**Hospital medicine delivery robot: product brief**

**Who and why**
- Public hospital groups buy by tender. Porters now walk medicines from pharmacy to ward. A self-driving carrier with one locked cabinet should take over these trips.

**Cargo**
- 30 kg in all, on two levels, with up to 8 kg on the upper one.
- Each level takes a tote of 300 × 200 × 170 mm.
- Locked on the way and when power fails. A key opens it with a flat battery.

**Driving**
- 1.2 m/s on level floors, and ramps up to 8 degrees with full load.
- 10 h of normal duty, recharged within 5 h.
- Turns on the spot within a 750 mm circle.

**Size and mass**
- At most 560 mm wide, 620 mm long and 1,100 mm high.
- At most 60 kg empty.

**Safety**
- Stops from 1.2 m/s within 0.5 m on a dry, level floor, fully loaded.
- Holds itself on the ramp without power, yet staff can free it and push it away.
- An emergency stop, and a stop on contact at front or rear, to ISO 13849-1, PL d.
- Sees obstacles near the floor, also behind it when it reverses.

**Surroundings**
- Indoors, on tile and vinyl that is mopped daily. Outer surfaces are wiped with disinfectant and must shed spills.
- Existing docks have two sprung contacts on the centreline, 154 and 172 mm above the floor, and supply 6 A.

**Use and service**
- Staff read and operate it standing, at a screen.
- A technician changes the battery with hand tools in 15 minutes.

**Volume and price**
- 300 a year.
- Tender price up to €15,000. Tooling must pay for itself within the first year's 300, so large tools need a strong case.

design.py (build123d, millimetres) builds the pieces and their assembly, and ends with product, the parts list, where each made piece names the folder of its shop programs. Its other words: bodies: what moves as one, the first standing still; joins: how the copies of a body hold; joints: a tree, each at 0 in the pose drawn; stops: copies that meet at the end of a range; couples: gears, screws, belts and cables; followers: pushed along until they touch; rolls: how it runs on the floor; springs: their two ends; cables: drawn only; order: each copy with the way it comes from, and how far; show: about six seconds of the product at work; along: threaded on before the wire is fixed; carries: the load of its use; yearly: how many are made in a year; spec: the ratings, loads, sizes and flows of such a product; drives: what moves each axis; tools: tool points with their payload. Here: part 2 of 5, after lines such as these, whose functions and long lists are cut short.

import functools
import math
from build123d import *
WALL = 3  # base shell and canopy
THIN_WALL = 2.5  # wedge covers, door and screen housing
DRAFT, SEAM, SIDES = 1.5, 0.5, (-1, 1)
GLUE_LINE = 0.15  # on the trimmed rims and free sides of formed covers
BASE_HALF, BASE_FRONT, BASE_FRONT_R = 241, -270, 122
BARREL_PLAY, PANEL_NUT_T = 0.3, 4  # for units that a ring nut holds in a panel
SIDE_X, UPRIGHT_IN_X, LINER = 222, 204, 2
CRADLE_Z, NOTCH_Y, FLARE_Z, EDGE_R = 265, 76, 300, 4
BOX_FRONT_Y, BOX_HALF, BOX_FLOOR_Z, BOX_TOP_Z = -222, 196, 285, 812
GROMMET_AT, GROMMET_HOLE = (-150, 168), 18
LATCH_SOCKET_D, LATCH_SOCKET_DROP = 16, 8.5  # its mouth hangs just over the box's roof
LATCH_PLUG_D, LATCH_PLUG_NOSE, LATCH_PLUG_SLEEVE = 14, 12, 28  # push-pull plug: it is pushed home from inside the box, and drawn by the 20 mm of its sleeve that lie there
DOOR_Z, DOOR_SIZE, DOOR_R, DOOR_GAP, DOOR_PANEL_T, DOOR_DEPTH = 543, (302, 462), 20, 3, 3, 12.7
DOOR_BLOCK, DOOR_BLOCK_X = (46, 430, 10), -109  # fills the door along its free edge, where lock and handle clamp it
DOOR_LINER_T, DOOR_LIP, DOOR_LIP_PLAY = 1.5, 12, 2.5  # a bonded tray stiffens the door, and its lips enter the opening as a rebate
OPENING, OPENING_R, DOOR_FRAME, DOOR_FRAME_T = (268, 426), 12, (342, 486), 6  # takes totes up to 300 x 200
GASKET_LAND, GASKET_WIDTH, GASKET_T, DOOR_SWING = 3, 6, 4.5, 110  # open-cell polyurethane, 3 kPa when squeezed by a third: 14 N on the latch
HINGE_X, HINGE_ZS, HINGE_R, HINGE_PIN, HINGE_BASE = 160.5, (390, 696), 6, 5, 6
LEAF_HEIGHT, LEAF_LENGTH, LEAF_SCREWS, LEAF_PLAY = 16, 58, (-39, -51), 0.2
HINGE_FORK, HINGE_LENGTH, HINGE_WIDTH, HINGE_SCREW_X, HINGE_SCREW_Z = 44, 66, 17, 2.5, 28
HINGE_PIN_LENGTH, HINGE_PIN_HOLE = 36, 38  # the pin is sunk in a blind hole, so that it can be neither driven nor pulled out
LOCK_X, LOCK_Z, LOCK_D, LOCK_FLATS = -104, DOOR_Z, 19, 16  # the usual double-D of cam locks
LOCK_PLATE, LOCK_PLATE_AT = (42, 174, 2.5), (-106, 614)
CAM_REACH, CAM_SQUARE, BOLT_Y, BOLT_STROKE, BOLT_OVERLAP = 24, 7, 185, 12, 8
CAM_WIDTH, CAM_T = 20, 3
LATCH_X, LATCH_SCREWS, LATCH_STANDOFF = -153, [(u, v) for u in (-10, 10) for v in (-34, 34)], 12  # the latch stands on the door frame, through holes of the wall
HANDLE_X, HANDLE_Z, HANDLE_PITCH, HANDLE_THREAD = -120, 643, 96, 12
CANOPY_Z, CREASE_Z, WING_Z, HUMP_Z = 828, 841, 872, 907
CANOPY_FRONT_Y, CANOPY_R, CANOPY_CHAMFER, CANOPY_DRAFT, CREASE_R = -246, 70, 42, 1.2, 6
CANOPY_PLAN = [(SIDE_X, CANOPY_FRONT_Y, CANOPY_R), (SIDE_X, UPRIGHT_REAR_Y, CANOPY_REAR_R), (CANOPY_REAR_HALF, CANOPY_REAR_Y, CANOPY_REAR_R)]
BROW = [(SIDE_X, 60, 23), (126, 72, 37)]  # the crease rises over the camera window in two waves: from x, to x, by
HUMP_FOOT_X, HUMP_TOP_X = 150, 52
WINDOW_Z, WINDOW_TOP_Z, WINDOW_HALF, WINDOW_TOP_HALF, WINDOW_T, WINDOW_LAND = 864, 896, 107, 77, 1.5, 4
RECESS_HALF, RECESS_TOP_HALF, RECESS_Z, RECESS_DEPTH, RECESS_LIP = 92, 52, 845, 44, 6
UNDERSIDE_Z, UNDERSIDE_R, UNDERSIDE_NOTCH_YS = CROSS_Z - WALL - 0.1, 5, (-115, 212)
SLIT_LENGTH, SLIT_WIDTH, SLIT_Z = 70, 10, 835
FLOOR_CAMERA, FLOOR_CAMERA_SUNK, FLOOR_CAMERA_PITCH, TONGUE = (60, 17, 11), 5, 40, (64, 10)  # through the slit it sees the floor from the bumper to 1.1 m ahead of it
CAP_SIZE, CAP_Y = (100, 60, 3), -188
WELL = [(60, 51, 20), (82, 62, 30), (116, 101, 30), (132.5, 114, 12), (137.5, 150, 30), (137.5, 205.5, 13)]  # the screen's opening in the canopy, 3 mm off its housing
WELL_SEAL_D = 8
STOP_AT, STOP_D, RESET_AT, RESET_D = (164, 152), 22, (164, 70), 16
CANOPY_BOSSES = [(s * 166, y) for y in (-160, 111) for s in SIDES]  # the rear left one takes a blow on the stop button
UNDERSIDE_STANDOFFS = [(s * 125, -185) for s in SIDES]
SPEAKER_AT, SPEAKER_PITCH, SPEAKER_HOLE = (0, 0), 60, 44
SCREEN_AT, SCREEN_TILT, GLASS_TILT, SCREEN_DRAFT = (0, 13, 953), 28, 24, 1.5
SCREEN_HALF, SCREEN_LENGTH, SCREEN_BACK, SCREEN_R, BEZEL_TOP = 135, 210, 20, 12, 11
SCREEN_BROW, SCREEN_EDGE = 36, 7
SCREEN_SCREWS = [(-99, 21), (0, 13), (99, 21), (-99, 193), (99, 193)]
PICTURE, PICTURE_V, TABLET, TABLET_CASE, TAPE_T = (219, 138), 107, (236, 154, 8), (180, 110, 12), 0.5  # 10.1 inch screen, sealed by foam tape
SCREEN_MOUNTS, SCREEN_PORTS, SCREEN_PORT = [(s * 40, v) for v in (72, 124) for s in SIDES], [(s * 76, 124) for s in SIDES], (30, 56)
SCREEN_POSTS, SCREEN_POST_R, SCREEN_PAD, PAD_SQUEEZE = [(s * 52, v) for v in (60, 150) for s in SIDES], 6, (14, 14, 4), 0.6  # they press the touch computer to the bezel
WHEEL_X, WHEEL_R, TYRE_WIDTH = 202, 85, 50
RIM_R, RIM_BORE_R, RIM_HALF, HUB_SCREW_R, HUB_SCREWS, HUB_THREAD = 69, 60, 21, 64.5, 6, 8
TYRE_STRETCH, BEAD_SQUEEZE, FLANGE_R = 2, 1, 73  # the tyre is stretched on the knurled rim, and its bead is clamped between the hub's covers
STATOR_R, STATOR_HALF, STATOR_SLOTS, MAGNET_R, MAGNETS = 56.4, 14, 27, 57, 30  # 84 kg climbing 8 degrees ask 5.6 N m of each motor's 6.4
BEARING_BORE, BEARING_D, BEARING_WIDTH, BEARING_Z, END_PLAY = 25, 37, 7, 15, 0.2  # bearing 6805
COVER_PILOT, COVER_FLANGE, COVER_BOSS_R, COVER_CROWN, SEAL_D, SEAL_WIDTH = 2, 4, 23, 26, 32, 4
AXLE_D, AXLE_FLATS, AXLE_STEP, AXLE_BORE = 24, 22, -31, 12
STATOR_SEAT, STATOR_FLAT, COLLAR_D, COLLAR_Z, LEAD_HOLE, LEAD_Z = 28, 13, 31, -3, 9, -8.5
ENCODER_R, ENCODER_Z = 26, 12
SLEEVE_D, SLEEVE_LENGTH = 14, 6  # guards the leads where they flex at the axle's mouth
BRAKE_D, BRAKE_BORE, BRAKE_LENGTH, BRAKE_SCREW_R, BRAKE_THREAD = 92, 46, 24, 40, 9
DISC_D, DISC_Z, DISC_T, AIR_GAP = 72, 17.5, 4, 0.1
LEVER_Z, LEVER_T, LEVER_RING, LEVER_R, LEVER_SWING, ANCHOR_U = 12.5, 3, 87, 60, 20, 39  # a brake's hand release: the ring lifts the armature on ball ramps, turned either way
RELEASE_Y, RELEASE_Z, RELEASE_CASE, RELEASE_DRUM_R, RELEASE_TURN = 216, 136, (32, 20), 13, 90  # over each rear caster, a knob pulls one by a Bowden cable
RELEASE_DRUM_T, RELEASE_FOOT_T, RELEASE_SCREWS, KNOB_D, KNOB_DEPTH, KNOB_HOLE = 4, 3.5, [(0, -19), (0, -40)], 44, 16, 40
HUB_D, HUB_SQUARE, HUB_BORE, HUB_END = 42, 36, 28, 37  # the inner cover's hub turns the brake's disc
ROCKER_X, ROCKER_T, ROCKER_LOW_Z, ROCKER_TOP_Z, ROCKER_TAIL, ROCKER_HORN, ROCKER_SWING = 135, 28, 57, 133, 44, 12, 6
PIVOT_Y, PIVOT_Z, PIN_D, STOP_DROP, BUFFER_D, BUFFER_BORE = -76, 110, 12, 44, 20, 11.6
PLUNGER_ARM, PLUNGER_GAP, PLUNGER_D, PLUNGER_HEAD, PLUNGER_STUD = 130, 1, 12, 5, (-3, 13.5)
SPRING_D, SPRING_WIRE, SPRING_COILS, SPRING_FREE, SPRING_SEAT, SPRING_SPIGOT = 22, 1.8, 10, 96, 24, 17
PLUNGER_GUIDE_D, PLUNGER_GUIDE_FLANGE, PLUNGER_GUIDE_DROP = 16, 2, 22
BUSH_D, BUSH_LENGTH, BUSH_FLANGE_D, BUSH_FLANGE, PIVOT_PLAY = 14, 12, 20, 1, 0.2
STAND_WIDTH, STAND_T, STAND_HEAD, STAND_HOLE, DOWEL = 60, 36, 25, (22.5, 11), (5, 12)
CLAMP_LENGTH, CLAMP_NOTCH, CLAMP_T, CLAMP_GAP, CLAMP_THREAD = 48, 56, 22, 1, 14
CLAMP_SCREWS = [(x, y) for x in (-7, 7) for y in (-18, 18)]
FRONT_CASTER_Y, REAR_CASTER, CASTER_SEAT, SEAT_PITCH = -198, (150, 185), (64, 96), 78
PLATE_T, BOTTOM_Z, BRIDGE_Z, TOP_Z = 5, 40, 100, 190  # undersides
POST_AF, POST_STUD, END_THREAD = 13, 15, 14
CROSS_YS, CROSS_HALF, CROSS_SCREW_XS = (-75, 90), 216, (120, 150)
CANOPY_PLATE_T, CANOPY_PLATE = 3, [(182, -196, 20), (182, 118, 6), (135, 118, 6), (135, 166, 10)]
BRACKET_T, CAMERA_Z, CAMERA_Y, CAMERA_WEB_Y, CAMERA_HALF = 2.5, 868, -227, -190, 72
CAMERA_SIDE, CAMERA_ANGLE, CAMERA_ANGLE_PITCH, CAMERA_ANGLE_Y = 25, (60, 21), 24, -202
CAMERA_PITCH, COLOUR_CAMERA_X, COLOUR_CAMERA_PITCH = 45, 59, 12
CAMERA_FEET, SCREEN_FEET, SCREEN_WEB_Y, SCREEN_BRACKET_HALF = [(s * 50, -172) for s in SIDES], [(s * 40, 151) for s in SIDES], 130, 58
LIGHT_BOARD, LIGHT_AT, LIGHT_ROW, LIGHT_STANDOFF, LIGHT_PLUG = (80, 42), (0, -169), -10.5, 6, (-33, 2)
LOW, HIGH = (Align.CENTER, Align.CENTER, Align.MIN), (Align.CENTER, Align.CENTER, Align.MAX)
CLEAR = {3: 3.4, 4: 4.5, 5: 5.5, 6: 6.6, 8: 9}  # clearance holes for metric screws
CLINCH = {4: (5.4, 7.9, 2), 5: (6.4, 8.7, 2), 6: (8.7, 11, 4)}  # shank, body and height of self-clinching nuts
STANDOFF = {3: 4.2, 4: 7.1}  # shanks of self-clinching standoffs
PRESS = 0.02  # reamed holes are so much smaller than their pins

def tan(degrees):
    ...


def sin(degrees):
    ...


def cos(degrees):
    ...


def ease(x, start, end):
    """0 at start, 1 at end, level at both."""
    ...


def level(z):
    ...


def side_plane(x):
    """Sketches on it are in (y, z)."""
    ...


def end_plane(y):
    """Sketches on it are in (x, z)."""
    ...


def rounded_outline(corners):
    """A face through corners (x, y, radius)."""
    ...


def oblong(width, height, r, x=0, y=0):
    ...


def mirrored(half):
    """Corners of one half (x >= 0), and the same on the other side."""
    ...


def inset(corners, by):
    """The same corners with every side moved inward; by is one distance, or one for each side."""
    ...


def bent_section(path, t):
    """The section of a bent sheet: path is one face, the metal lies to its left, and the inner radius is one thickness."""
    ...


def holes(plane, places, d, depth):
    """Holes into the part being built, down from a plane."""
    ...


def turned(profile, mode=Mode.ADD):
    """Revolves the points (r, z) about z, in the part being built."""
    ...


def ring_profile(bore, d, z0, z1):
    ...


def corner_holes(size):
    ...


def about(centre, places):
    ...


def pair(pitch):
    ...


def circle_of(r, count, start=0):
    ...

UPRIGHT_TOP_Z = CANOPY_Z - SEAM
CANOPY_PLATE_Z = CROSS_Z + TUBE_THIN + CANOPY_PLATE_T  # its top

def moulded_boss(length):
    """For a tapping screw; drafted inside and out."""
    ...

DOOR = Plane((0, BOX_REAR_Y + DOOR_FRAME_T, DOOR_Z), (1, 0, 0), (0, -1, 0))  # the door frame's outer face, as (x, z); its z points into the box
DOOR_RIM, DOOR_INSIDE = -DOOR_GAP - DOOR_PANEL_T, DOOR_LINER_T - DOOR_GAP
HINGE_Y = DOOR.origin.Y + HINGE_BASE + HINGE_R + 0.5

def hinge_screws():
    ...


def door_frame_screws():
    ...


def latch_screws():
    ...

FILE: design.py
def make_door_frame():
    """Lies on the box's outside, which the forming tool shapes. It carries hinges, gasket and latch, so that the wall's thickness enters none of their fits."""
    with BuildPart() as frame:
        with BuildSketch():
            RectangleRounded(*DOOR_FRAME, 12)
            RectangleRounded(*OPENING, OPENING_R, mode=Mode.SUBTRACT)
        extrude(amount=DOOR_FRAME_T)
        holes(level(DOOR_FRAME_T), hinge_screws(), CLEAR[4], DOOR_FRAME_T)
        holes(level(DOOR_FRAME_T), door_frame_screws(), 4, DOOR_FRAME_T)
        holes(level(DOOR_FRAME_T), latch_screws(), STANDOFF[3], DOOR_FRAME_T)
    return frame.part


def make_door_gasket():
    with BuildPart() as gasket:
        with BuildSketch():
            add(rounded_outline(inset(oblong(*OPENING, OPENING_R), -GASKET_LAND - GASKET_WIDTH)))
            add(rounded_outline(inset(oblong(*OPENING, OPENING_R), -GASKET_LAND)), mode=Mode.SUBTRACT)
        extrude(amount=-GASKET_T)
    return gasket.part


def door_body(t=0, past=0):
    with BuildPart(mode=Mode.PRIVATE) as body:
        extrude(level(past - GLUE_LINE) * rounded_outline(inset(oblong(*DOOR_SIZE, DOOR_R), t - past * tan(3))), DOOR_DEPTH - GLUE_LINE - t + past, dir=(0, 0, -1), taper=3)
        fillet(body.edges().group_by(Axis.Z)[0], EDGE_R - t)
    return body.part


def handle_screws():
    return [(HANDLE_X, HANDLE_Z - DOOR_Z + v) for v, _ in pair(HANDLE_PITCH)]


def double_d(play):
    """The section of the lock's body."""
    with BuildSketch(mode=Mode.PRIVATE) as section:
        Circle((LOCK_D + play) / 2)
        Rectangle(LOCK_FLATS + play, 2 * LOCK_D, mode=Mode.INTERSECT)
    return section.face()


def lock_hole(play, t):
    extrude(Pos(LOCK_X, LOCK_Z - DOOR_Z) * double_d(play), t, mode=Mode.SUBTRACT)


def make_door_skin():
    with BuildPart() as skin:
        add(door_body())
        add(door_body(THIN_WALL, 1), mode=Mode.SUBTRACT)
        with Locations(*[(DOOR_SIZE[0] / 2, z - DOOR_Z) for z in HINGE_ZS]):
            Box(12, LEAF_HEIGHT + 1, DOOR_DEPTH - THIN_WALL, align=HIGH, mode=Mode.SUBTRACT)
        holes(Plane.XY, [(LOCK_X, LOCK_Z - DOOR_Z)], LOCK_D + BARREL_PLAY, DOOR_DEPTH)
        holes(Plane.XY, handle_screws(), CLEAR[4], DOOR_DEPTH)
    return skin.part


def leaf_screws():
    return [(HINGE_X + x, z - DOOR_Z) for z in HINGE_ZS for x in LEAF_SCREWS]


def make_door_panel():
    with BuildPart() as panel:
        extrude(rounded_outline(oblong(*DOOR_SIZE, DOOR_R)), DOOR_PANEL_T)
        holes(level(DOOR_PANEL_T), leaf_screws() + handle_screws(), CLEAR[4], DOOR_PANEL_T)
        lock_hole(BARREL_PLAY, DOOR_PANEL_T)
    return panel.part


def make_door_liner():
    x, y = [size / 2 - DOOR_LIP_PLAY for size in OPENING]
    lips = lambda half: bent_section([(-half, DOOR_LIP), (-half, 0), (half, 0), (half, DOOR_LIP)], DOOR_LINER_T)
    with BuildPart() as liner:
        extrude(Plane.XZ * lips(x), y - OPENING_R / 2, both=True)
        extrude(Plane.YZ * lips(y), x - OPENING_R / 2, both=True)
        holes(level(DOOR_LINER_T), leaf_screws() + handle_screws(), CLEAR[4], DOOR_LINER_T)
        lock_hole(BARREL_PLAY, DOOR_LINER_T)
    return liner.part


def make_door_block():
    width, length, t = DOOR_BLOCK
    with BuildPart() as block:
        extrude(rounded_outline(oblong(width, length, 5, DOOR_BLOCK_X)), t)
        holes(level(t), handle_screws(), CLEAR[5], t)
        lock_hole(1, t)
    return block.part


def make_lock_plate():
    """Keeps the lock's body from turning, and hands its torque to the handle's two screws."""
    width, length, t = LOCK_PLATE
    with BuildPart() as plate:
        extrude(rounded_outline(oblong(width, length, 5, LOCK_PLATE_AT[0], LOCK_PLATE_AT[1] - DOOR_Z)), t)
        holes(level(t), handle_screws(), CLEAR[4], t)
        lock_hole(BARREL_PLAY, t)
    return plate.part


def make_door_handle():
    with BuildPart() as handle:
        with BuildLine() as bow:
            FilletPolyline((0, -HANDLE_PITCH / 2, 0), (0, -HANDLE_PITCH / 2, -26), (0, HANDLE_PITCH / 2, -26), (0, HANDLE_PITCH / 2, 0), radius=12)
        sweep(Pos(0, -HANDLE_PITCH / 2) * Face(Wire.make_circle(4.5)), bow.wire())
        holes(Plane.XY, [(0, v) for v, _ in pair(HANDLE_PITCH)], 4, HANDLE_THREAD)
    return handle.part


HINGE_LAND = -HINGE_R - 0.5  # the hinge block's base, seen from the pin
LEAF_IN = DOOR.origin.Y - DOOR_RIM - HINGE_Y
LEAF_OUT = LEAF_IN + DOOR_DEPTH - THIN_WALL - SEAM


def make_hinge_block():
    """About the pin, which lies along z; +y points away from the box."""
    x0, x1 = -HINGE_R, HINGE_WIDTH - HINGE_R
    with BuildPart() as block:
        with Locations((x0, HINGE_LAND)):
            Box(HINGE_WIDTH, HINGE_BASE, HINGE_LENGTH, align=(Align.MIN, Align.MAX, Align.CENTER))
            Box(HINGE_WIDTH, HINGE_R - HINGE_LAND, HINGE_FORK, align=(Align.MIN, Align.MIN, Align.CENTER))
        chamfer(block.edges().filter_by(Axis.Z).group_by(Axis.Y)[-1], 2)
        with Locations((0, HINGE_LAND)):
            Box(4 * x1, 4 * HINGE_R, LEAF_HEIGHT + 2 * LEAF_PLAY, align=(Align.CENTER, Align.MIN, Align.CENTER), mode=Mode.SUBTRACT)
        holes(level(HINGE_FORK / 2), [(0, 0)], HINGE_PIN - PRESS, HINGE_PIN_HOLE)
        holes(end_plane(HINGE_LAND - HINGE_BASE), [(HINGE_SCREW_X, k * HINGE_SCREW_Z) for k in SIDES], 4, HINGE_BASE)
    return block.part


def leaf_outline():
    """Tongue, knuckle and the lug that lies on the block's base when the door is wide open."""
    lug = lambda x, y: tuple(Vector(x, y).rotate(Axis.Z, DOOR_SWING))[:2]
    with BuildSketch(mode=Mode.PRIVATE) as outline:
        Circle(HINGE_R)
        Polygon((-LEAF_LENGTH, LEAF_IN), (-9, LEAF_IN), (0, -4), (0, LEAF_OUT), (-LEAF_LENGTH, LEAF_OUT), align=None)
        Polygon((0, 0), lug(0, -HINGE_R + 0.5), lug(3, HINGE_LAND), lug(9, HINGE_LAND), lug(9, -3), lug(5, 2), align=None)
        fillet(outline.vertices().filter_by(lambda v: abs(math.hypot(v.X, v.Y) - HINGE_R) < 0.01 and v.X < 0), 3.3)
    return outline.face()


def make_hinge_leaf():
    with BuildPart() as leaf:
        extrude(leaf_outline(), LEAF_HEIGHT / 2, both=True)
        holes(level(LEAF_HEIGHT / 2), [(0, 0)], HINGE_PIN + 0.1, LEAF_HEIGHT)
        holes(end_plane(LEAF_IN), [(x, 0) for x in LEAF_SCREWS], 4, DOOR_DEPTH)
    return leaf.part


LOCK = DOOR.shift_origin((LOCK_X, DOOR.origin.Y, LOCK_Z))
LATCH = DOOR.shift_origin((LATCH_X, DOOR.origin.Y, LOCK_Z)).offset(LATCH_STANDOFF)


def make_cam_lock_body():
    face = DOOR_RIM - DOOR_DEPTH
    with BuildPart() as body:
        turned([(0, face - 2.5), (10.5, face - 2.5), (11.5, face), (0, face)])
        extrude(level(face) * double_d(0), 14 - face)
        Hole(6.05)
    return body.part


CAM_Z = DOOR.origin.Y - BOLT_Y + 5


def make_cam_lock_barrel():
    face = DOOR_RIM - DOOR_DEPTH - 2.5
    with BuildPart() as barrel:
        turned([(0, face - 1), (7.5, face - 1), (7.5, face - 0.05), (6, face - 0.05), (6, 14.05), (8, 14.05), (8, CAM_Z), (0, CAM_Z)])
        with Locations((0, 0, CAM_Z)):
            Box(CAM_SQUARE, CAM_SQUARE, CAM_T - 0.3, align=LOW)
        with Locations((0, 0, face - 1)):
            Box(1.6, 8, 10, align=LOW, mode=Mode.SUBTRACT)
        holes(level(CAM_Z + CAM_T), [(0, 0)], 5, 11)
    return barrel.part


def make_lock_cam():
    with BuildPart() as cam:
        with BuildSketch():
            half = CAM_WIDTH / 2
            add(rounded_outline([(-CAM_REACH, -half, 3), (half, -half, 7), (half, half, 7), (-CAM_REACH, half, 3)]))
            Rectangle(CAM_SQUARE + 0.2, CAM_SQUARE + 0.2, mode=Mode.SUBTRACT)
        extrude(amount=CAM_T)
    return cam.part


def make_latch_solenoid():
    with BuildPart() as latch:
        Box(34, 78, 2.5, align=LOW)
        Box(34, 56, 28, align=LOW)
        with Locations((-14, 0, LATCH.origin.Y - BOLT_Y)):
            Box(34, 10.2, 10.2, align=(Align.MIN, Align.CENTER, Align.CENTER), mode=Mode.SUBTRACT)
        holes(level(2.5), LATCH_SCREWS, CLEAR[3], 2.5)
    return latch.part


def make_latch_bolt():
    tip, z = LOCK_X - CAM_REACH + BOLT_OVERLAP - LATCH_X, LATCH.origin.Y - BOLT_Y
    with BuildPart() as bolt:  # a dead bolt, square toward the door; its short lead draws the cam in against the gasket
        extrude(Plane.XZ * rounded_outline([(BOLT_STROKE - 14, z - 5, 0), (tip, z - 5, 0), (tip, z + 3.5, 0), (tip - 3, z + 5, 0), (BOLT_STROKE - 14, z + 5, 0)]), 5, both=True)
    return bolt.part


# ---------------------------------------------------------------- canopy
RECESS_SLOPE = math.degrees(math.atan2(RECESS_Z - UNDERSIDE_Z, RECESS_DEPTH))
RECESS_ROOF = Plane((0, CANOPY_FRONT_Y, RECESS_Z), (1, 0, 0), (0, -sin(RECESS_SLOPE), -cos(RECESS_SLOPE)))
SLIT_Y = CANOPY_FRONT_Y + (RECESS_Z - SLIT_Z) / tan(RECESS_SLOPE)
SLIT = RECESS_ROOF.shift_origin((0, SLIT_Y, SLIT_Z))
TONGUE_FACE = SLIT.offset(-FLOOR_CAMERA_SUNK - FLOOR_CAMERA[2])
LIGHT_SLOT_Y = LIGHT_AT[1] + LIGHT_ROW
CANOPY_FACE = Plane((0, CANOPY_FRONT_Y - CANOPY_Z * tan(CANOPY_DRAFT), 0), (1, 0, 0), (0, -cos(CANOPY_DRAFT), sin(CANOPY_DRAFT)))  # as (x, z)


def canopy_corners(by):
    return inset(mirrored(CANOPY_PLAN), by)


def canopy_rings(t, past):
    """Rim, crease and the chamfer's far end, each as a wire with one spline for every side and corner; t moves the chamfer inward, square to itself."""
    top = HUMP_Z + 10
    run = (top - CREASE_Z) / tan(CANOPY_CHAMFER)
    peak = [(x, y, 14) for x, y, r in inset(mirrored(CANOPY_PLAN), [run, run + 15, run, run + 15, run, run])]
    sides = [sorted(rounded_outline(c).edges(), key=lambda e: math.atan2(e.center().X, -e.center().Y - 1)) for c in (canopy_corners(0), peak)]
    rim, crease, far = [], [], []
    for low, high in zip(*sides):
        low, high = [e if (e @ 0).cross(e @ 1).Z > 0 else e.reversed() for e in (low, high)]
        rise = lambda p: sum(by * ease(abs(p.X), start, end) for start, end, by in BROW) * (p.Y < UNDERSIDE_NOTCH_YS[0])
        on_wall = lambda k, z: low @ k + Vector(0, 0, z) + Vector(0, 0, 1).cross(low % k) * ((z - CANOPY_Z) * tan(CANOPY_DRAFT))
        on_crease = lambda k: on_wall(k, CREASE_Z + rise(low @ k))
        steps, rows = 48 if low.center().Y < CANOPY_FRONT_Y + 1 else 6, []
        for k in (i / steps for i in range(steps + 1)):
            a, b = on_crease(k), high @ k + Vector(0, 0, top)
            along = on_crease(min(k + 0.001, 1)) - on_crease(max(k - 0.001, 0))
            inward = Vector(0, 0, 1).cross(low % k)
            a2, b2 = a - along.cross(b - a).normalized() * t, b - (high % k).cross(b - a).normalized() * t
            way = b2 - a2
            knee = a2 + way * ((t - (a2 - a).dot(inward)) / way.dot(inward))
            rows.append((knee - (inward * tan(CANOPY_DRAFT) + Vector(0, 0, 1)) * (knee.Z - CANOPY_Z + past), knee, a2 + way * ((top - a2.Z) / way.Z)))
        for ring, row in zip((rim, crease, far), zip(*rows)):
            ring.append(list(row))
    for ring in (rim, crease, far):
        for before, row in zip(ring[-1:] + ring, ring):
            row[0] = before[-1]
    return [Wire([Edge.make_spline(row, parameters=list(range(len(row)))) for row in ring]) for ring in (rim, crease, far)]


@functools.cache
def canopy_body(t=0, past=0):
    """The canopy's outside (t = 0) or the room inside a wall t."""
    with BuildPart(mode=Mode.PRIVATE) as body:
        rim, crease, far = canopy_rings(t, past)
        add(Solid.make_loft([rim, crease, far], ruled=True))
        with BuildSketch(Plane.XZ):
            with BuildLine():
                Line((0, HUMP_Z - t), (HUMP_TOP_X, HUMP_Z - t))
                Spline((HUMP_TOP_X, HUMP_Z - t), (HUMP_FOOT_X - t / 2, WING_Z - t), tangents=[(1, 0), (1, 0)])
                Polyline((HUMP_FOOT_X - t / 2, WING_Z - t), (BASE_HALF, WING_Z - t), (BASE_HALF, BOX_TOP_Z - 50), (0, BOX_TOP_Z - 50))
                mirror(about=Plane.YZ)
            make_face()
        extrude(amount=-BASE_FRONT, both=True, mode=Mode.INTERSECT)
        fillet(body.edges().filter_by(lambda e: crease.distance_to(e @ 0.5) < 0.02), CREASE_R - t)
    return body.part


def recess_corners(by):
    """The recess in the canopy's front as (x, z), grown by a distance."""
    low = UNDERSIDE_Z - 10
    half = RECESS_HALF + (RECESS_HALF - RECESS_TOP_HALF) * (UNDERSIDE_Z - low) / (RECESS_Z - UNDERSIDE_Z)
    return inset(mirrored([(half, low, 0), (RECESS_TOP_HALF, RECESS_Z, 12)]), [-by, -by, -by, 0])


def window_corners(by):
    return inset(mirrored([(WINDOW_HALF, WINDOW_Z, 6.5), (WINDOW_TOP_HALF, WINDOW_TOP_Z, 24)]), by)


def make_canopy_top():
    with BuildPart() as canopy:
        add(canopy_body())
        add(canopy_body(WALL, 1), mode=Mode.SUBTRACT)
        for corners, depth in ((recess_corners(RECESS_LIP), 2 * WALL), (window_corners(0), WINDOW_T), (window_corners(WINDOW_LAND), WALL + 0.3)):
            extrude(CANOPY_FACE.offset(1) * rounded_outline(corners), -depth - 1, mode=Mode.SUBTRACT)
        extrude(level(CREASE_Z) * rounded_outline(mirrored(WELL)), HUMP_Z, mode=Mode.SUBTRACT)
        for at, d in ((STOP_AT, STOP_D), (RESET_AT, RESET_D)):
            holes(level(WING_Z + 1), [at], d + BARREL_PLAY, 2 * WALL)
    return canopy.part


def make_well_seal():
    """A slit sponge bead, pushed on the edge of the screen's well; the screen's housing squeezes it."""
    *front, (side, rear, r) = WELL
    corners = mirrored([*front, (side, rear - 0.6 * r, 0), (side - 0.6 * r, rear, 0)])
    on_roof = lambda x, y: max((point for point, normal in canopy_body().find_intersection_points(Axis((x, y, 0), (0, 0, 1)))), key=lambda point: point.Z)
    with BuildPart() as seal:
        with BuildLine() as path:
            FilletPolyline(*[on_roof(x, y) for x, y, _ in corners], radius=WELL_SEAL_D, close=True)
        rim = path.wire()
        with BuildSketch(Plane(rim @ 0, z_dir=rim % 0)):
            Circle(WELL_SEAL_D / 2)
        sweep(path=rim)
        add(make_canopy_top(), mode=Mode.SUBTRACT)
    return seal.part


@functools.cache
def underside_body(t=0, past=0):
    """The outside of the canopy's underside as it is formed (t = 0), or the room inside a wall t."""
    floor = UNDERSIDE_Z + t
    with BuildPart(mode=Mode.PRIVATE) as body:
        loft([level(z) * rounded_outline(canopy_corners(t + (CANOPY_Z - z) * tan(CANOPY_DRAFT))) for z in (floor, RECESS_Z + RECESS_LIP + past)], ruled=True)
        fillet(body.edges().group_by(Axis.Z)[0], UNDERSIDE_R - t)
        with BuildPart(mode=Mode.SUBTRACT):
            extrude(end_plane(CANOPY_FRONT_Y - 2) * rounded_outline(recess_corners(t)), -2 * RECESS_DEPTH)
            split(bisect_by=RECESS_ROOF.offset(-t))
    return body.part


def underside_notch(side):
    (y0, y1), x = UNDERSIDE_NOTCH_YS, UPRIGHT_IN_X - LINER - 3  # passes the liner's screw heads
    return oblong(50, y1 - y0, 5.5, side * (x + 25), (y0 + y1) / 2)


def underside_slit(y):
    return oblong(SLIT_LENGTH, SLIT_WIDTH, 3.5, 0, y)


def underside_screws():
    return [*[(s * CROSS_SCREW_XS[1], y) for y in CROSS_YS for s in SIDES], *UNDERSIDE_STANDOFFS]


def make_canopy_underside():
    with BuildPart() as underside:
        add(underside_body())
        add(underside_body(WALL, 1), mode=Mode.SUBTRACT)
        with BuildPart(mode=Mode.SUBTRACT):  # the rim meets the canopy's top, and rises round the recess
            with Locations((0, 0, UPRIGHT_TOP_Z)):
                Box(-3 * CANOPY_FRONT_Y, -3 * CANOPY_FRONT_Y, 50, align=LOW)
            extrude(end_plane(CANOPY_FRONT_Y - 2) * rounded_outline(recess_corners(RECESS_LIP - SEAM)), -2 * RECESS_DEPTH, mode=Mode.SUBTRACT)
        openings = [*map(underside_slit, (SLIT_Y, LIGHT_SLOT_Y)), *map(underside_notch, SIDES)]
        extrude([level(UNDERSIDE_Z) * rounded_outline(c) for c in openings], RECESS_DEPTH, mode=Mode.SUBTRACT)
        for places, d in ((underside_screws(), CLEAR[5]), (about(SPEAKER_AT, [(0, 0), *circle_of(13, 6)]), CLEAR[5]), ([GROMMET_AT], LATCH_SOCKET_D + BARREL_PLAY)):
            holes(level(UNDERSIDE_Z + WALL), places, d, WALL)
    return underside.part


def make_camera_window():
    with BuildPart() as pane:
        extrude(rounded_outline(window_corners(0.4)), -WINDOW_T)
    return pane.part


def slit_pane(t):
    with BuildPart() as pane:
        extrude(rounded_outline(oblong(SLIT_LENGTH + 14, SLIT_WIDTH + 12, 4)), -t)
    return pane.part


def make_floor_window():
    return slit_pane(WINDOW_T)


def make_light_diffuser():
    return slit_pane(LINER)


def make_top_cap():
    with BuildPart() as cap:
        extrude(rounded_outline(oblong(*CAP_SIZE[:2], 5)), CAP_SIZE[2])
    return cap.part


def speaker_screws():
    return about(SPEAKER_AT, pair(SPEAKER_PITCH))


def cross_tube_screws():
    return [(s * CROSS_SCREW_XS[0], y) for y in CROSS_YS for s in SIDES]


def light_standoffs():
    return about(LIGHT_AT, corner_holes(LIGHT_BOARD))


def make_canopy_plate():
    """A tongue is bent up from its front edge for the floor camera."""
    top, tongue = level(CANOPY_PLATE_T), Plane(Pos(0, 0, CANOPY_PLATE_T - CANOPY_PLATE_Z) * TONGUE_FACE.location)
    tip = tongue.from_local_coords((0, TONGUE[1], 0))
    with BuildPart() as plate:
        with BuildSketch():
            add(rounded_outline(mirrored(CANOPY_PLATE)))
            with Locations(*[(s * 100, 5) for s in SIDES]):
                RectangleRounded(90, 100, 15, mode=Mode.SUBTRACT)
            with Locations((0, -121)):
                RectangleRounded(220, 38, 15, mode=Mode.SUBTRACT)
        extrude(amount=CANOPY_PLATE_T)
        extrude(Plane.YZ * bent_section([(tip.Y, tip.Z), (tip.Y + tip.Z / tan(RECESS_SLOPE), 0), (CAMERA_WEB_Y, 0)], CANOPY_PLATE_T), TONGUE[0] / 2, both=True)
        holes(tongue, pair(FLOOR_CAMERA_PITCH), CLEAR[3], CANOPY_PLATE_T)
        for places, d in ((cross_tube_screws() + SCREEN_FEET, CLEAR[4]), (CANOPY_BOSSES, CLEAR[3]), (CAMERA_FEET, CLINCH[4][0]), (speaker_screws(), 3), ([SPEAKER_AT], SPEAKER_HOLE),
                          (UNDERSIDE_STANDOFFS, STANDOFF[4]), (light_standoffs(), STANDOFF[3])):
            holes(top, places, d, CANOPY_PLATE_T)
    return plate.part


def camera_screws():
    return about((COLOUR_CAMERA_X, CAMERA_Y), pair(COLOUR_CAMERA_PITCH))


def camera_angle_screws():
    return about((0, CAMERA_ANGLE_Y), pair(CAMERA_ANGLE_PITCH))


CAMERA_BACK_Y, CAMERA_MOUNTS = CAMERA_Y + CAMERA_SIDE / 2, about((0, CAMERA_SIDE / 2), pair(CAMERA_PITCH))


def make_camera_angle():
    """Takes the two M3 holes, 45 apart, in the depth camera's back."""
    (width, leg), back = CAMERA_ANGLE, CAMERA_BACK_Y
    with BuildPart() as angle:
        extrude(Plane.YZ * bent_section([(back, leg), (back, 0), (back + leg, 0)], BRACKET_T), width / 2, both=True)
        holes(level(BRACKET_T), camera_angle_screws(), CLEAR[4], BRACKET_T)
        holes(end_plane(back), CAMERA_MOUNTS, CLEAR[3], BRACKET_T)
    return angle.part


def make_camera_bracket():
    """Stands on the canopy plate; the cameras that look ahead sit on its shelf."""
    high = CAMERA_Z - CANOPY_PLATE_Z
    with BuildPart() as bracket:
        extrude(Plane.YZ * bent_section([(CAMERA_Y - 13, high - BRACKET_T), (CAMERA_WEB_Y, high - BRACKET_T), (CAMERA_WEB_Y, 0), (CAMERA_WEB_Y + 28, 0)], BRACKET_T), CAMERA_HALF, both=True)
        holes(level(BRACKET_T), CAMERA_FEET, CLEAR[4], BRACKET_T)
        holes(level(high), camera_screws(), CLEAR[3], BRACKET_T)
        holes(level(high), camera_angle_screws(), CLINCH[4][0], BRACKET_T)
    return bracket.part


def make_depth_camera():
    with BuildPart() as camera:
        half = CAMERA_SIDE / 2
        extrude(Plane.XZ * rounded_outline(oblong(90, CAMERA_SIDE, 9, 0, half)), half, both=True)
        holes(end_plane(-half), [(x, half) for x in (-30, -8, 2, 24)], 8, 1)
        holes(end_plane(half - 4.5), CAMERA_MOUNTS, 3, 4.5)
    return camera.part


def make_floor_camera():
    width, high, deep = FLOOR_CAMERA
    with BuildPart() as camera:
        extrude(rounded_outline(oblong(width, high, 3)), deep)
        holes(level(deep), [(x, 0) for x in (-20, 0, 20)], 6, 1)
        holes(level(4.5), pair(FLOOR_CAMERA_PITCH), 3, 4.5)
    return camera.part


def make_colour_camera():
    with BuildPart() as camera:
        Box(22, 18, 22, align=LOW)
        extrude(end_plane(-9) * Pos(0, 12) * Face(Wire.make_circle(7)), 4)
        holes(level(6), pair(COLOUR_CAMERA_PITCH), 3, 6)
    return camera.part


def make_loudspeaker():
    with BuildPart() as speaker:
        with BuildSketch():
            SlotCenterToCenter(SPEAKER_PITCH, 12)
            Circle(26)
        extrude(amount=2.5)
        turned([(0, 2.5), (24, 2.5), (14, 11), (14, 20), (0, 20)])
        turned([(0, 0), (22, 0), (7, 7), (0, 7)], Mode.SUBTRACT)
        holes(level(2.5), pair(SPEAKER_PITCH), CLEAR[3], 2.5)
    return speaker.part


def make_antenna():
    with BuildPart() as antenna:
        extrude(rounded_outline(oblong(14, 60, 2)), -1)
    return antenna.part


def make_stop_button():
    with BuildPart() as button:
        turned([(0, -32), (STOP_D / 2, -32), (STOP_D / 2, 0), (13.5, 0), (13.5, 3), (8, 3), (8, 10), (14.5, 10), (14.5, 18, 4), (0, 19)])
    return button.part


def make_reset_button():
    with BuildPart() as button:
        turned([(0, -25), (RESET_D / 2, -25), (RESET_D / 2, 0), (9.5, 0), (8.5, 1.5), (6, 1.5), (6, 2.5), (0, 2.5)])
    return button.part


def make_latch_socket():
    """Its mouth lies on z = 0."""
    r, bore = LATCH_SOCKET_D / 2, LATCH_PLUG_NOSE / 2
    with BuildPart() as socket:
        turned([(0, 10), (bore, 10), (bore, 7.5), (bore + 0.5, 7.5), (bore + 0.5, 5), (bore, 5), (bore, 0.5), (bore + 0.5, 0), (r + 2, 0), (r + 2, LATCH_SOCKET_DROP), (r, LATCH_SOCKET_DROP), (r, LATCH_SOCKET_DROP + 24), (0, LATCH_SOCKET_DROP + 24)])
    return socket.part


def make_latch_plug():
    """The release sleeve and the catches that it draws in are one with the body"""
    r, nose, end = LATCH_PLUG_D / 2, LATCH_PLUG_NOSE / 2 - 0.05, -LATCH_PLUG_SLEEVE
    with BuildPart() as plug:
        turned([(0, end - 8), (r - 3, end - 8), (r - 1.5, end), (r, end), (r, 0), (nose, 0), (nose, 5), (nose + 0.45, 5), (nose, 7), (nose, 8.5), (nose - 0.5, 9), (0, 9)])
    return plug.part


# ---------------------------------------------------------------- screen; its pieces lie on the joint of back and bezel, y running down the screen
SCREEN = Plane(SCREEN_AT, (1, 0, 0), (0, sin(SCREEN_TILT), cos(SCREEN_TILT)))
GLASS = Plane((0, 0, BEZEL_TOP), (1, 0, 0), (0, -sin(SCREEN_TILT - GLASS_TILT), cos(SCREEN_TILT - GLASS_TILT)))

SCREEN_OUTLINE = oblong(2 * SCREEN_HALF, SCREEN_LENGTH, SCREEN_R, 0, SCREEN_LENGTH / 2)
TABLET_BACK = GLASS.offset(-THIN_WALL - TAPE_T - TABLET[2] - TABLET_CASE[2])


@functools.cache
def screen_back_body(t=0):
    """The back's outside (t = 0), or the room inside a wall t: softly rounded along the top, more tightly elsewhere."""
    sections = []
    for angle in (0, 22, 44, 64, 80):
        depth = (SCREEN_BACK - t) * sin(angle) / sin(80)
        top, side = [t + depth * tan(SCREEN_DRAFT) + (run - t) * (1 - cos(angle)) for run in (SCREEN_BROW, SCREEN_EDGE)]
        sections.append(level(-depth) * rounded_outline([(x, y, SCREEN_R - t) for x, y, r in inset(SCREEN_OUTLINE, [top, side, side, side])]))
    with BuildPart(mode=Mode.PRIVATE) as body:
        loft(sections)
    return body.part


@functools.cache
def screen_back_room():
    with BuildPart(mode=Mode.PRIVATE) as room:
        add(screen_back_body(THIN_WALL))
        with Locations(*SCREEN_SCREWS):
            Cone(5.9, 5.3, SCREEN_BACK, align=HIGH, mode=Mode.SUBTRACT)
    return room.part


def make_screen_back():
    floor = THIN_WALL - SCREEN_BACK
    with BuildPart() as back:
        add(screen_back_body())
        add(screen_back_room(), mode=Mode.SUBTRACT)
        with Locations(*[(x, y, -THIN_WALL) for x, y in SCREEN_SCREWS]):
            Cone(3.9, 3.4, SCREEN_BACK, align=HIGH, mode=Mode.SUBTRACT)
        holes(Plane.XY, SCREEN_SCREWS, CLEAR[3], THIN_WALL)
        with BuildPart():  # hollow posts, their tops parallel to the glass
            with Locations(*[(x, y, floor) for x, y in SCREEN_POSTS]):
                Cone(SCREEN_POST_R, SCREEN_POST_R - 0.2, SCREEN_BACK, align=LOW)
                Cone(SCREEN_POST_R - 1.6, SCREEN_POST_R - 1.4, SCREEN_BACK, align=LOW, mode=Mode.SUBTRACT)
            split(bisect_by=TABLET_BACK.offset(PAD_SQUEEZE - SCREEN_PAD[2]), keep=Keep.BOTTOM)
        holes(level(floor), SCREEN_MOUNTS, CLEAR[4], THIN_WALL)
        extrude([level(floor) * rounded_outline(oblong(*SCREEN_PORT, 5, *at)) for at in SCREEN_PORTS], -THIN_WALL, mode=Mode.SUBTRACT)
    return back.part


def bezel_body(t=0):
    with BuildPart(mode=Mode.PRIVATE) as body:
        extrude(rounded_outline(inset(SCREEN_OUTLINE, t)), 3 * BEZEL_TOP, taper=SCREEN_DRAFT)
        split(bisect_by=GLASS.offset(-t), keep=Keep.BOTTOM)
        fillet(body.faces().sort_by(Axis.Z)[-1].edges(), 3 - t)
    return body.part


def make_screen_bezel():
    with BuildPart() as bezel:
        add(bezel_body())
        add(bezel_body(THIN_WALL), mode=Mode.SUBTRACT)
        for x, y in SCREEN_SCREWS:
            add(Pos(x, y) * moulded_boss(BEZEL_TOP - THIN_WALL + y * tan(SCREEN_TILT - GLASS_TILT)))
        extrude(GLASS.offset(-THIN_WALL - 0.1) * rounded_outline(oblong(*PICTURE, 3, 0, PICTURE_V)), 2 * THIN_WALL, taper=-20, mode=Mode.SUBTRACT)
    return bezel.part


def make_screen_tape():
    with BuildPart() as tape:
        with BuildSketch():
            RectangleRounded(*TABLET[:2], 4)
            RectangleRounded(PICTURE[0] + 2, PICTURE[1] + 2, 4, mode=Mode.SUBTRACT)
        extrude(amount=TAPE_T)
    return tape.part


def make_screen_pad():
    with BuildPart() as pad:
        extrude(rounded_outline(oblong(*SCREEN_PAD[:2], 3)), SCREEN_PAD[2])
    return pad.part


def screen_socket(side, row):
    """Three sockets in a row behind each port, about the touch computer's middle."""
    return side * SCREEN_PORTS[1][0], SCREEN_PORTS[1][1] - PICTURE_V + 17 * row


def make_touch_computer():
    with BuildPart() as tablet:
        extrude(rounded_outline(oblong(*TABLET[:2], 4)), -TABLET[2])
        extrude(level(-TABLET[2]) * rounded_outline(oblong(*TABLET_CASE[:2], 8)), -TABLET_CASE[2])
        with Locations(*[(*screen_socket(side, row), -TABLET[2] - TABLET_CASE[2]) for side in SIDES for row in (-1, 0, 1)]):
            Box(16, 13, 2, align=HIGH)
    return tablet.part


BRACKET_SEAT = SCREEN.offset(-SCREEN_BACK)


def make_screen_bracket():
    """Stands on the canopy plate and carries the screen on its slanted flange."""
    tip = BRACKET_SEAT.from_local_coords((0, SCREEN_MOUNTS[0][1] - 11, 0)) - Vector(0, 0, CANOPY_PLATE_Z)
    web_y = SCREEN_WEB_Y + BRACKET_T
    path = [(web_y + 29, BRACKET_T), (web_y, BRACKET_T), (web_y, tip.Z - (web_y - tip.Y) * tan(SCREEN_TILT)), (tip.Y, tip.Z)]
    with BuildPart() as bracket:
        extrude(Plane.YZ * bent_section(path, BRACKET_T), SCREEN_BRACKET_HALF, both=True)
        holes(level(BRACKET_T), SCREEN_FEET, CLINCH[4][0], BRACKET_T)
        holes(Plane(BRACKET_SEAT.origin - Vector(0, 0, CANOPY_PLATE_Z), BRACKET_SEAT.x_dir, BRACKET_SEAT.z_dir), SCREEN_MOUNTS, CLINCH[4][0], BRACKET_T)
    return bracket.part


# ---------------------------------------------------------------- hub motor: about the wheel's centre, z outward
COVER_IN, COVER_OUT = RIM_HALF - COVER_PILOT, RIM_HALF + COVER_FLANGE
SEAT_FLOOR = BEARING_Z + BEARING_WIDTH + END_PLAY
SEAL_Z = SEAT_FLOOR + 1.8
BEARING_SEAT = BEARING_BORE + 0.01  # k5 for bearing 6805
AXLE_END, AXLE_FLAT_END = [ROCKER_X + s * ROCKER_T / 2 - WHEEL_X for s in SIDES]
AXLE_PROFILE = [
    (AXLE_D / 2 - 0.5, AXLE_END), (AXLE_D / 2, AXLE_END + 0.5), (AXLE_D / 2, AXLE_STEP), (BEARING_SEAT / 2, AXLE_STEP + 1.5), (BEARING_SEAT / 2, -BEARING_Z),
    (COLLAR_D / 2 - 1.5, -BEARING_Z), (COLLAR_D / 2, 1 - BEARING_Z), (COLLAR_D / 2, COLLAR_Z),
    (STATOR_SEAT / 2 + 0.01, COLLAR_Z), (STATOR_SEAT / 2 + 0.01, BEARING_Z - 0.5), (STATOR_SEAT / 2 - 0.5, BEARING_Z),
    (BEARING_SEAT / 2, BEARING_Z), (BEARING_SEAT / 2, BEARING_Z + BEARING_WIDTH - 0.5), (BEARING_SEAT / 2 - 0.5, BEARING_Z + BEARING_WIDTH),
]


def make_wheel_axle():
    with BuildPart() as axle:
        turned([(0, AXLE_END), *AXLE_PROFILE, (0, AXLE_PROFILE[-1][1])])
        turned([(0, AXLE_END), (AXLE_BORE / 2, AXLE_END), (AXLE_BORE / 2, COLLAR_Z), (0, COLLAR_Z + AXLE_BORE / 2 * tan(20))], Mode.SUBTRACT)
        holes(level(AXLE_END + SLEEVE_LENGTH), [(0, 0)], SLEEVE_D, SLEEVE_LENGTH)
        for turn in (0, 180):  # flats for the clamp; their ends stop on the rocker
            with Locations(Rot(Z=turn) * Pos(0, AXLE_FLATS / 2, AXLE_END)):
                Box(AXLE_D, AXLE_D, AXLE_FLAT_END - AXLE_END, align=(Align.CENTER, Align.MIN, Align.MIN), mode=Mode.SUBTRACT)
        with Locations((0, STATOR_FLAT, COLLAR_Z + 1)):  # flat that takes the stator's torque
            Box(STATOR_SEAT, STATOR_SEAT, BEARING_Z - COLLAR_Z, align=(Align.CENTER, Align.MIN, Align.MIN), mode=Mode.SUBTRACT)
        holes(end_plane(-COLLAR_D), [(0, LEAD_Z)], LEAD_HOLE, 2 * COLLAR_D)
    return axle.part


def make_axle_sleeve():
    with BuildPart() as sleeve:
        r, bore = SLEEVE_D / 2 + 0.15, AXLE_BORE / 2 - 0.3
        turned([(bore + 1, -1.5), (r + 1.5, -1.5), (r + 1.5, 0), (r, 0), (r, SLEEVE_LENGTH - 0.5), (bore, SLEEVE_LENGTH - 0.5), (bore, 0)])
    return sleeve.part


def make_lead_bush():
    return plain_ring(LEAD_HOLE - 0.6, LEAD_HOLE + 0.1, AXLE_BORE / 2, COLLAR_D / 2 + 0.5)


def make_motor_stator():
    with BuildPart() as stator:
        with BuildSketch():
            Circle(STATOR_R)
            with PolarLocations(STATOR_R, STATOR_SLOTS):
                Rectangle(34, 2, mode=Mode.SUBTRACT)
            Circle(33, mode=Mode.SUBTRACT)
        extrude(amount=STATOR_HALF, both=True)
        with BuildSketch():  # coils
            with PolarLocations(46.5, STATOR_SLOTS, 180 / STATOR_SLOTS):
                Rectangle(13, 8.6)
        extrude(amount=STATOR_HALF + 3.5, both=True)
        turned([(STATOR_SEAT / 2, COLLAR_Z), (34, COLLAR_Z), (34, 3), (19, 3), (19, BEARING_Z - 1), (STATOR_SEAT / 2, BEARING_Z - 1)])
        with Locations((0, STATOR_FLAT, COLLAR_Z + 1.5)):
            Box(12, 2, BEARING_Z - COLLAR_Z - 2.5, align=(Align.CENTER, Align.MIN, Align.MIN))
    return stator.part


def make_motor_rotor():
    with BuildPart() as rotor:
        with BuildSketch():
            Circle(RIM_BORE_R - 0.03)
            Circle(MAGNET_R, mode=Mode.SUBTRACT)
            with PolarLocations(MAGNET_R, MAGNETS):
                Rectangle(4, 1, mode=Mode.SUBTRACT)
        extrude(amount=STATOR_HALF, both=True)
    return rotor.part


RIM_ENDS = [Plane((0, 0, s * RIM_HALF), (1, 0, 0), (0, 0, s)) for s in SIDES]


def make_wheel_rim():
    with BuildPart() as rim:
        turned(ring_profile(2 * RIM_BORE_R, 2 * RIM_R, -RIM_HALF, RIM_HALF))
        chamfer(rim.edges().filter_by(GeomType.CIRCLE), 0.5)
        for end in RIM_ENDS:
            holes(end, circle_of(HUB_SCREW_R, HUB_SCREWS), 4, HUB_THREAD)
    return rim.part


PILOT_R, SEAT_R, SHOULDER_R = RIM_BORE_R - 0.04, BEARING_D / 2 - 0.008, BEARING_D / 2 - 1.3  # M7 for the turning outer ring of bearing 6805
HUB_FOOT = SEAL_Z + SEAL_WIDTH
COVER_INSIDE = [(COVER_BOSS_R - 0.3, BEARING_Z), (COVER_BOSS_R, BEARING_Z + 0.3), (COVER_BOSS_R, COVER_IN), (PILOT_R - 0.4, COVER_IN), (PILOT_R, COVER_IN + 0.4), (PILOT_R, RIM_HALF), (FLANGE_R, RIM_HALF), (FLANGE_R, COVER_OUT)]
COVER_SEAT = [(SEAT_R + 0.4, BEARING_Z), (SEAT_R, BEARING_Z + 0.4), (SEAT_R, SEAT_FLOOR), (SHOULDER_R, SEAT_FLOOR)]
OUTER_FACE, OUTER_RECESS = [(56, COVER_OUT), (28, COVER_CROWN + 0.5), (0, COVER_CROWN + 0.5)], [(SHOULDER_R, SEAT_FLOOR + 0.8), (0, SEAT_FLOOR + 0.8)]
INNER_FACE = [(56, COVER_OUT), (28, COVER_CROWN), (HUB_D / 2, HUB_FOOT - 0.5), (HUB_D / 2, HUB_END - 1), (HUB_D / 2 - 1, HUB_END), (HUB_BORE / 2, HUB_END)]
INNER_RECESS = [OUTER_RECESS[0], (SEAL_D / 2 + 0.4, SEAT_FLOOR + 0.8), (SEAL_D / 2, SEAL_Z - 0.2), (SEAL_D / 2, HUB_FOOT), (HUB_BORE / 2, HUB_FOOT)]


def hub_cover(face, recess):
    with BuildPart() as cover:
        turned([*COVER_INSIDE, *face, *recess[::-1], *COVER_SEAT[::-1]])
        holes(level(COVER_OUT), circle_of(HUB_SCREW_R, HUB_SCREWS), CLEAR[4], COVER_FLANGE)
    return cover.part


def make_outer_hub_cover():
    return hub_cover(OUTER_FACE, OUTER_RECESS)


def make_inner_hub_cover():
    blank = hub_cover(INNER_FACE, INNER_RECESS)
    with BuildPart() as cover:
        add(blank)
        with BuildSketch(level(HUB_FOOT)):
            Circle(HUB_D)
            Rectangle(HUB_SQUARE, HUB_SQUARE, mode=Mode.SUBTRACT)
        extrude(amount=HUB_END - HUB_FOOT, mode=Mode.SUBTRACT)
    return cover.part


def plain_ring(bore, d, z0, z1):
    with BuildPart() as ring:
        turned(ring_profile(bore, d, z0, z1))
    return ring.part


def make_bearing_inner_ring():
    with BuildPart() as ring:
        turned(ring_profile(BEARING_BORE, 28.8, 0, BEARING_WIDTH))
    return ring.part


def make_bearing_outer_ring():
    """With the balls, cage and seals as one"""
    with BuildPart() as ring:
        turned([(14.45, 0.3), (16.6, 0.3), (16.6, 0), (BEARING_D / 2, 0), (BEARING_D / 2, BEARING_WIDTH), (16.6, BEARING_WIDTH), (16.6, BEARING_WIDTH - 0.3), (14.45, BEARING_WIDTH - 0.3)])
    return ring.part


def make_shaft_seal():
    return plain_ring(BEARING_BORE, SEAL_D + 0.2, SEAL_Z, SEAL_Z + SEAL_WIDTH)


def make_encoder_ring():
    return plain_ring(2 * COVER_BOSS_R + 0.1, 2 * ENCODER_R + 6, ENCODER_Z, COVER_IN)


def make_encoder_head():
    with BuildPart() as head:
        Box(16, 10, COLLAR_Z + ENCODER_Z - 0.8, align=HIGH)
    return head.part


def make_tyre():
    """With its bore and bead as they are before it is fitted."""
    half = TYRE_WIDTH / 2
    wall = [(RIM_R - TYRE_STRETCH, RIM_HALF + BEAD_SQUEEZE), (FLANGE_R + 0.5, RIM_HALF + BEAD_SQUEEZE), (FLANGE_R + 1, half), (WHEEL_R, half, 10)]
    with BuildPart() as tyre:
        tread = [p for z in (8, -8) for p in ((WHEEL_R, z + 1.5), (WHEEL_R - 2, z + 1), (WHEEL_R - 2, z - 1), (WHEEL_R, z - 1.5))]
        turned([*wall, *tread, *[(r, -z, *rest) for r, z, *rest in wall[::-1]]])
    return tyre.part


BRAKE_SCREWS = circle_of(BRAKE_SCREW_R, 3, 90)


def make_brake_body():
    """Magnet, armature, spacers and end plate as one, released; its back lies on z = 0"""
    with BuildPart() as body:
        turned(ring_profile(BRAKE_BORE, BRAKE_D, 0, DISC_Z - AIR_GAP))
        with Locations(*circle_of(BRAKE_D / 2 - 5, 3, 30)):
            Cylinder(4, BRAKE_LENGTH, align=LOW)
        turned(ring_profile(BRAKE_BORE, BRAKE_D, DISC_Z + DISC_T + AIR_GAP, BRAKE_LENGTH))
        holes(level(BRAKE_THREAD), BRAKE_SCREWS, 4, BRAKE_THREAD)
        with Locations(*[(s * (ANCHOR_U - 1.5), BRAKE_BORE / 2, 0) for s in SIDES]):  # either lug takes the cable's sheath
            Box(3, LEVER_R + 5 - BRAKE_BORE / 2, DISC_Z - AIR_GAP, align=(Align.CENTER, Align.MIN, Align.MIN))
        holes(side_plane(ANCHOR_U), [(LEVER_R, LEVER_Z)], 2.5, 2 * ANCHOR_U)
        turned(ring_profile(LEVER_RING - 0.1, BRAKE_D + 1, LEVER_Z - LEVER_T / 2 - 0.05, LEVER_Z + LEVER_T / 2 + 0.05), Mode.SUBTRACT)
    return body.part


def make_brake_disc():
    with BuildPart() as disc:
        with BuildSketch(level(DISC_Z)):
            Circle(DISC_D / 2)
            RectangleRounded(HUB_SQUARE + 0.1, HUB_SQUARE + 0.1, 5, mode=Mode.SUBTRACT)
        extrude(amount=DISC_T)
        chamfer(disc.faces().sort_by(Axis.Z)[-1].inner_wires()[0].edges(), 0.5)
    return disc.part


def make_brake_lever():
    with BuildPart() as lever:
        with BuildSketch(level(LEVER_Z)):
            Circle(BRAKE_D / 2)
            SlotCenterPoint((0, LEVER_R / 2), (0, LEVER_R), 10)
            Circle(LEVER_RING / 2, mode=Mode.SUBTRACT)
        extrude(amount=LEVER_T / 2, both=True)
    return lever.part


def make_release_control():
    """Stands on the rear bridge. The detents that hold the drum at each end aren't drawn"""
    (width, depth), high = RELEASE_CASE, RELEASE_Z - BRIDGE_TOP_Z
    with BuildPart() as control:
        housing(RELEASE_CASE, 0, high + RELEASE_DRUM_R + 5)
        Box(width - 8, 8 - RELEASE_SCREWS[1][1], RELEASE_FOOT_T, align=(Align.CENTER, Align.MAX, Align.MIN))
        holes(level(RELEASE_FOOT_T), RELEASE_SCREWS, CLEAR[4], RELEASE_FOOT_T)
        holes(end_plane(-depth / 2), [(0, high)], 10, depth)
        holes(end_plane(-RELEASE_DRUM_T / 2 - 0.5), [(0, high)], 2 * RELEASE_DRUM_R + 2, RELEASE_DRUM_T + 1)
        holes(side_plane(width / 2), [(0, high + RELEASE_DRUM_R)], 2.5, width)
    return control.part


def make_release_knob():
    """A cup with a bar across it, sunk behind a hole of the shell; the cable winds on its drum."""
    r, back = KNOB_D / 2, RELEASE_CASE[1] / 2 + 0.05
    with BuildPart() as knob:
        turned([(0, -back - 1.5), (7, -back - 1.5), (7, -back), (4.95, -back), (4.95, back), (r, back), (r, back + KNOB_DEPTH), (r - 2, back + KNOB_DEPTH), (r - 2, back + 2), (0, back + 2)])
        Cylinder(RELEASE_DRUM_R, RELEASE_DRUM_T)
        with Locations((0, 0, back + 2)):
            Box(5, KNOB_D - 3, KNOB_DEPTH - 2, align=LOW)
    return knob.part


# ---------------------------------------------------------------- rocker and stand: x = 0 is their middle
FLOOR_Z, ROOF_Z, BRIDGE_TOP_Z = BOTTOM_Z + PLATE_T, TOP_Z + PLATE_T, BRIDGE_Z + PLATE_T  # top faces of the plates
AXLE_GROOVE, STAND_GAP = AXLE_D + 0.2, ROCKER_T + 2 * BUSH_FLANGE + PIVOT_PLAY
STOP_Z, STOP_NOTCH = PIVOT_Z - STOP_DROP, BUFFER_D + 2 * STOP_DROP * sin(ROCKER_SWING)
ROCKER_NOSE_Y, ROCKER_HORN_Y = FRONT_CASTER_Y - CASTER_SEAT[1] / 2, PIVOT_Y - STOP_NOTCH / 2 - ROCKER_HORN
SEAT_SCREWS = [(0, v) for v, _ in pair(SEAT_PITCH)]
STAND_SCREWS, STAND_DOWELS = [[(s * STAND_HOLE[0], s * way * STAND_HOLE[1]) for s in SIDES] for way in SIDES]
DOWEL_HOLE, STAND_PINS = DOWEL[1] - PLATE_T + 1, [(0, PIVOT_Z), (0, STOP_Z)]


def rocker_outline():
    """As (y, z): an arm over the caster, a notch whose walls meet the buffer, and a notch for clamp and axle."""
    stop = [(STOP_NOTCH / 2, ROCKER_LOW_Z, 2), (STOP_NOTCH / 2, STOP_Z + BUFFER_D / 2 + 3, 8)]
    ceiling = WHEEL_R + CLAMP_GAP / 2
    clamp = [(CLAMP_NOTCH / 2, ROCKER_LOW_Z, 2), (CLAMP_NOTCH / 2, ceiling, 5.5), (AXLE_GROOVE / 2, ceiling, 0.5), (AXLE_GROOVE / 2, WHEEL_R + AXLE_FLATS / 2, 5.5)]
    arm = [(ROCKER_HORN_Y, ROCKER_LOW_Z, 4), (ROCKER_HORN_Y, BRIDGE_TOP_Z, 15), (ROCKER_NOSE_Y, BRIDGE_TOP_Z, 2), (ROCKER_NOSE_Y, ROCKER_TOP_Z, 12)]
    return rounded_outline([*arm, (ROCKER_TAIL, ROCKER_TOP_Z, 15), (ROCKER_TAIL, ROCKER_LOW_Z, 6), *mirrored(clamp), *[(PIVOT_Y + y, z, r) for y, z, r in mirrored(stop)]])


def mouths(part, d):
    return part.edges().filter_by(GeomType.CIRCLE).filter_by(lambda e: e.is_closed and abs(2 * e.radius - d) < 0.005)


def make_rocker():
    face = side_plane(ROCKER_T / 2)
    with BuildPart() as rocker:
        extrude(Plane.YZ * rocker_outline(), ROCKER_T / 2, both=True)
        holes(face, [(PIVOT_Y, PIVOT_Z)], BUSH_D, ROCKER_T)  # H7 seat for the bushes
        chamfer(mouths(rocker, BUSH_D), 0.5)
        holes(face, about((0, WHEEL_R), BRAKE_SCREWS), CLEAR[4], ROCKER_T)
        holes(level(WHEEL_R + CLAMP_GAP / 2 + CLAMP_THREAD), CLAMP_SCREWS, 5, CLAMP_THREAD)
        holes(level(BRIDGE_TOP_Z + END_THREAD), about((0, FRONT_CASTER_Y), SEAT_SCREWS), 6, END_THREAD)
    return rocker.part


def make_axle_clamp():
    with BuildPart() as clamp:
        with Locations((0, 0, -CLAMP_GAP / 2)):
            Box(ROCKER_T, CLAMP_LENGTH, CLAMP_T, align=HIGH)
        fillet(clamp.edges().filter_by(Axis.Z), 3)
        Box(2 * ROCKER_T, AXLE_GROOVE, AXLE_FLATS, mode=Mode.SUBTRACT)
        holes(Plane.XY, CLAMP_SCREWS, CLEAR[5], 2 * CLAMP_T)
    return clamp.part


def make_caster_seat():
    with BuildPart() as seat:
        extrude(rounded_outline(oblong(*CASTER_SEAT, 12)), PLATE_T)
        holes(level(PLATE_T), CASTER_HOLES, CLINCH[6][0], PLATE_T)
        holes(level(PLATE_T), SEAT_SCREWS, CLEAR[6], PLATE_T)
    return seat.part


def stand_outline():
    """As (x, z): it straddles the rocker, and ties the bottom plate to the top plate."""
    return rounded_outline(mirrored([(STAND_WIDTH / 2, TOP_Z, 1), (STAND_WIDTH / 2, FLOOR_Z, 1), (STAND_GAP / 2, FLOOR_Z, 1), (STAND_GAP / 2, TOP_Z - STAND_HEAD, 9)]))


def make_pivot_stand():
    with BuildPart() as stand:
        extrude(Plane.XZ * stand_outline(), STAND_T / 2, both=True)
        holes(side_plane(STAND_WIDTH / 2), STAND_PINS, PIN_D - PRESS, STAND_WIDTH)
        chamfer(mouths(stand, PIN_D - PRESS).group_by(Axis.X)[-1], 0.5)
        for z in (FLOOR_Z + END_THREAD, TOP_Z):
            holes(level(z), STAND_SCREWS, 6, END_THREAD)
        holes(level(FLOOR_Z + DOWEL_HOLE), STAND_DOWELS, DOWEL[0] - PRESS, DOWEL_HOLE)
    return stand.part


def make_pivot_bush():
    bore, r, end = PIN_D / 2 + 0.06, BUSH_D / 2 + 0.025, BUSH_FLANGE - BUSH_LENGTH
    with BuildPart() as bush:
        turned([(bore, end), (r - 0.3, end), (r, end + 0.6), (r, 0), (BUSH_FLANGE_D / 2, 0), (BUSH_FLANGE_D / 2, BUSH_FLANGE), (bore, BUSH_FLANGE, 0.8)])
    return bush.part


def make_rocker_buffer():
    return plain_ring(BUFFER_BORE, BUFFER_D, -STAND_GAP / 2, STAND_GAP / 2)


PLUNGERS, PLUNGER_Z = [(s * ROCKER_X, PIVOT_Y - PLUNGER_ARM) for s in SIDES], ROCKER_TOP_Z + PLUNGER_GAP
SPRING_Z, PLUNGER_STROKE = PLUNGER_Z + PLUNGER_HEAD, math.ceil(PLUNGER_ARM * tan(ROCKER_SWING))
SPRING_LENGTH = TOP_Z - PLUNGER_GUIDE_FLANGE - SPRING_Z
PLUNGER_SHOULDER, PLUNGER_END = [ROOF_Z + z - PLUNGER_Z for z in PLUNGER_STUD]
PLUNGER_NOSE = [(3, 0), (SPRING_SEAT / 2, 1.5)]
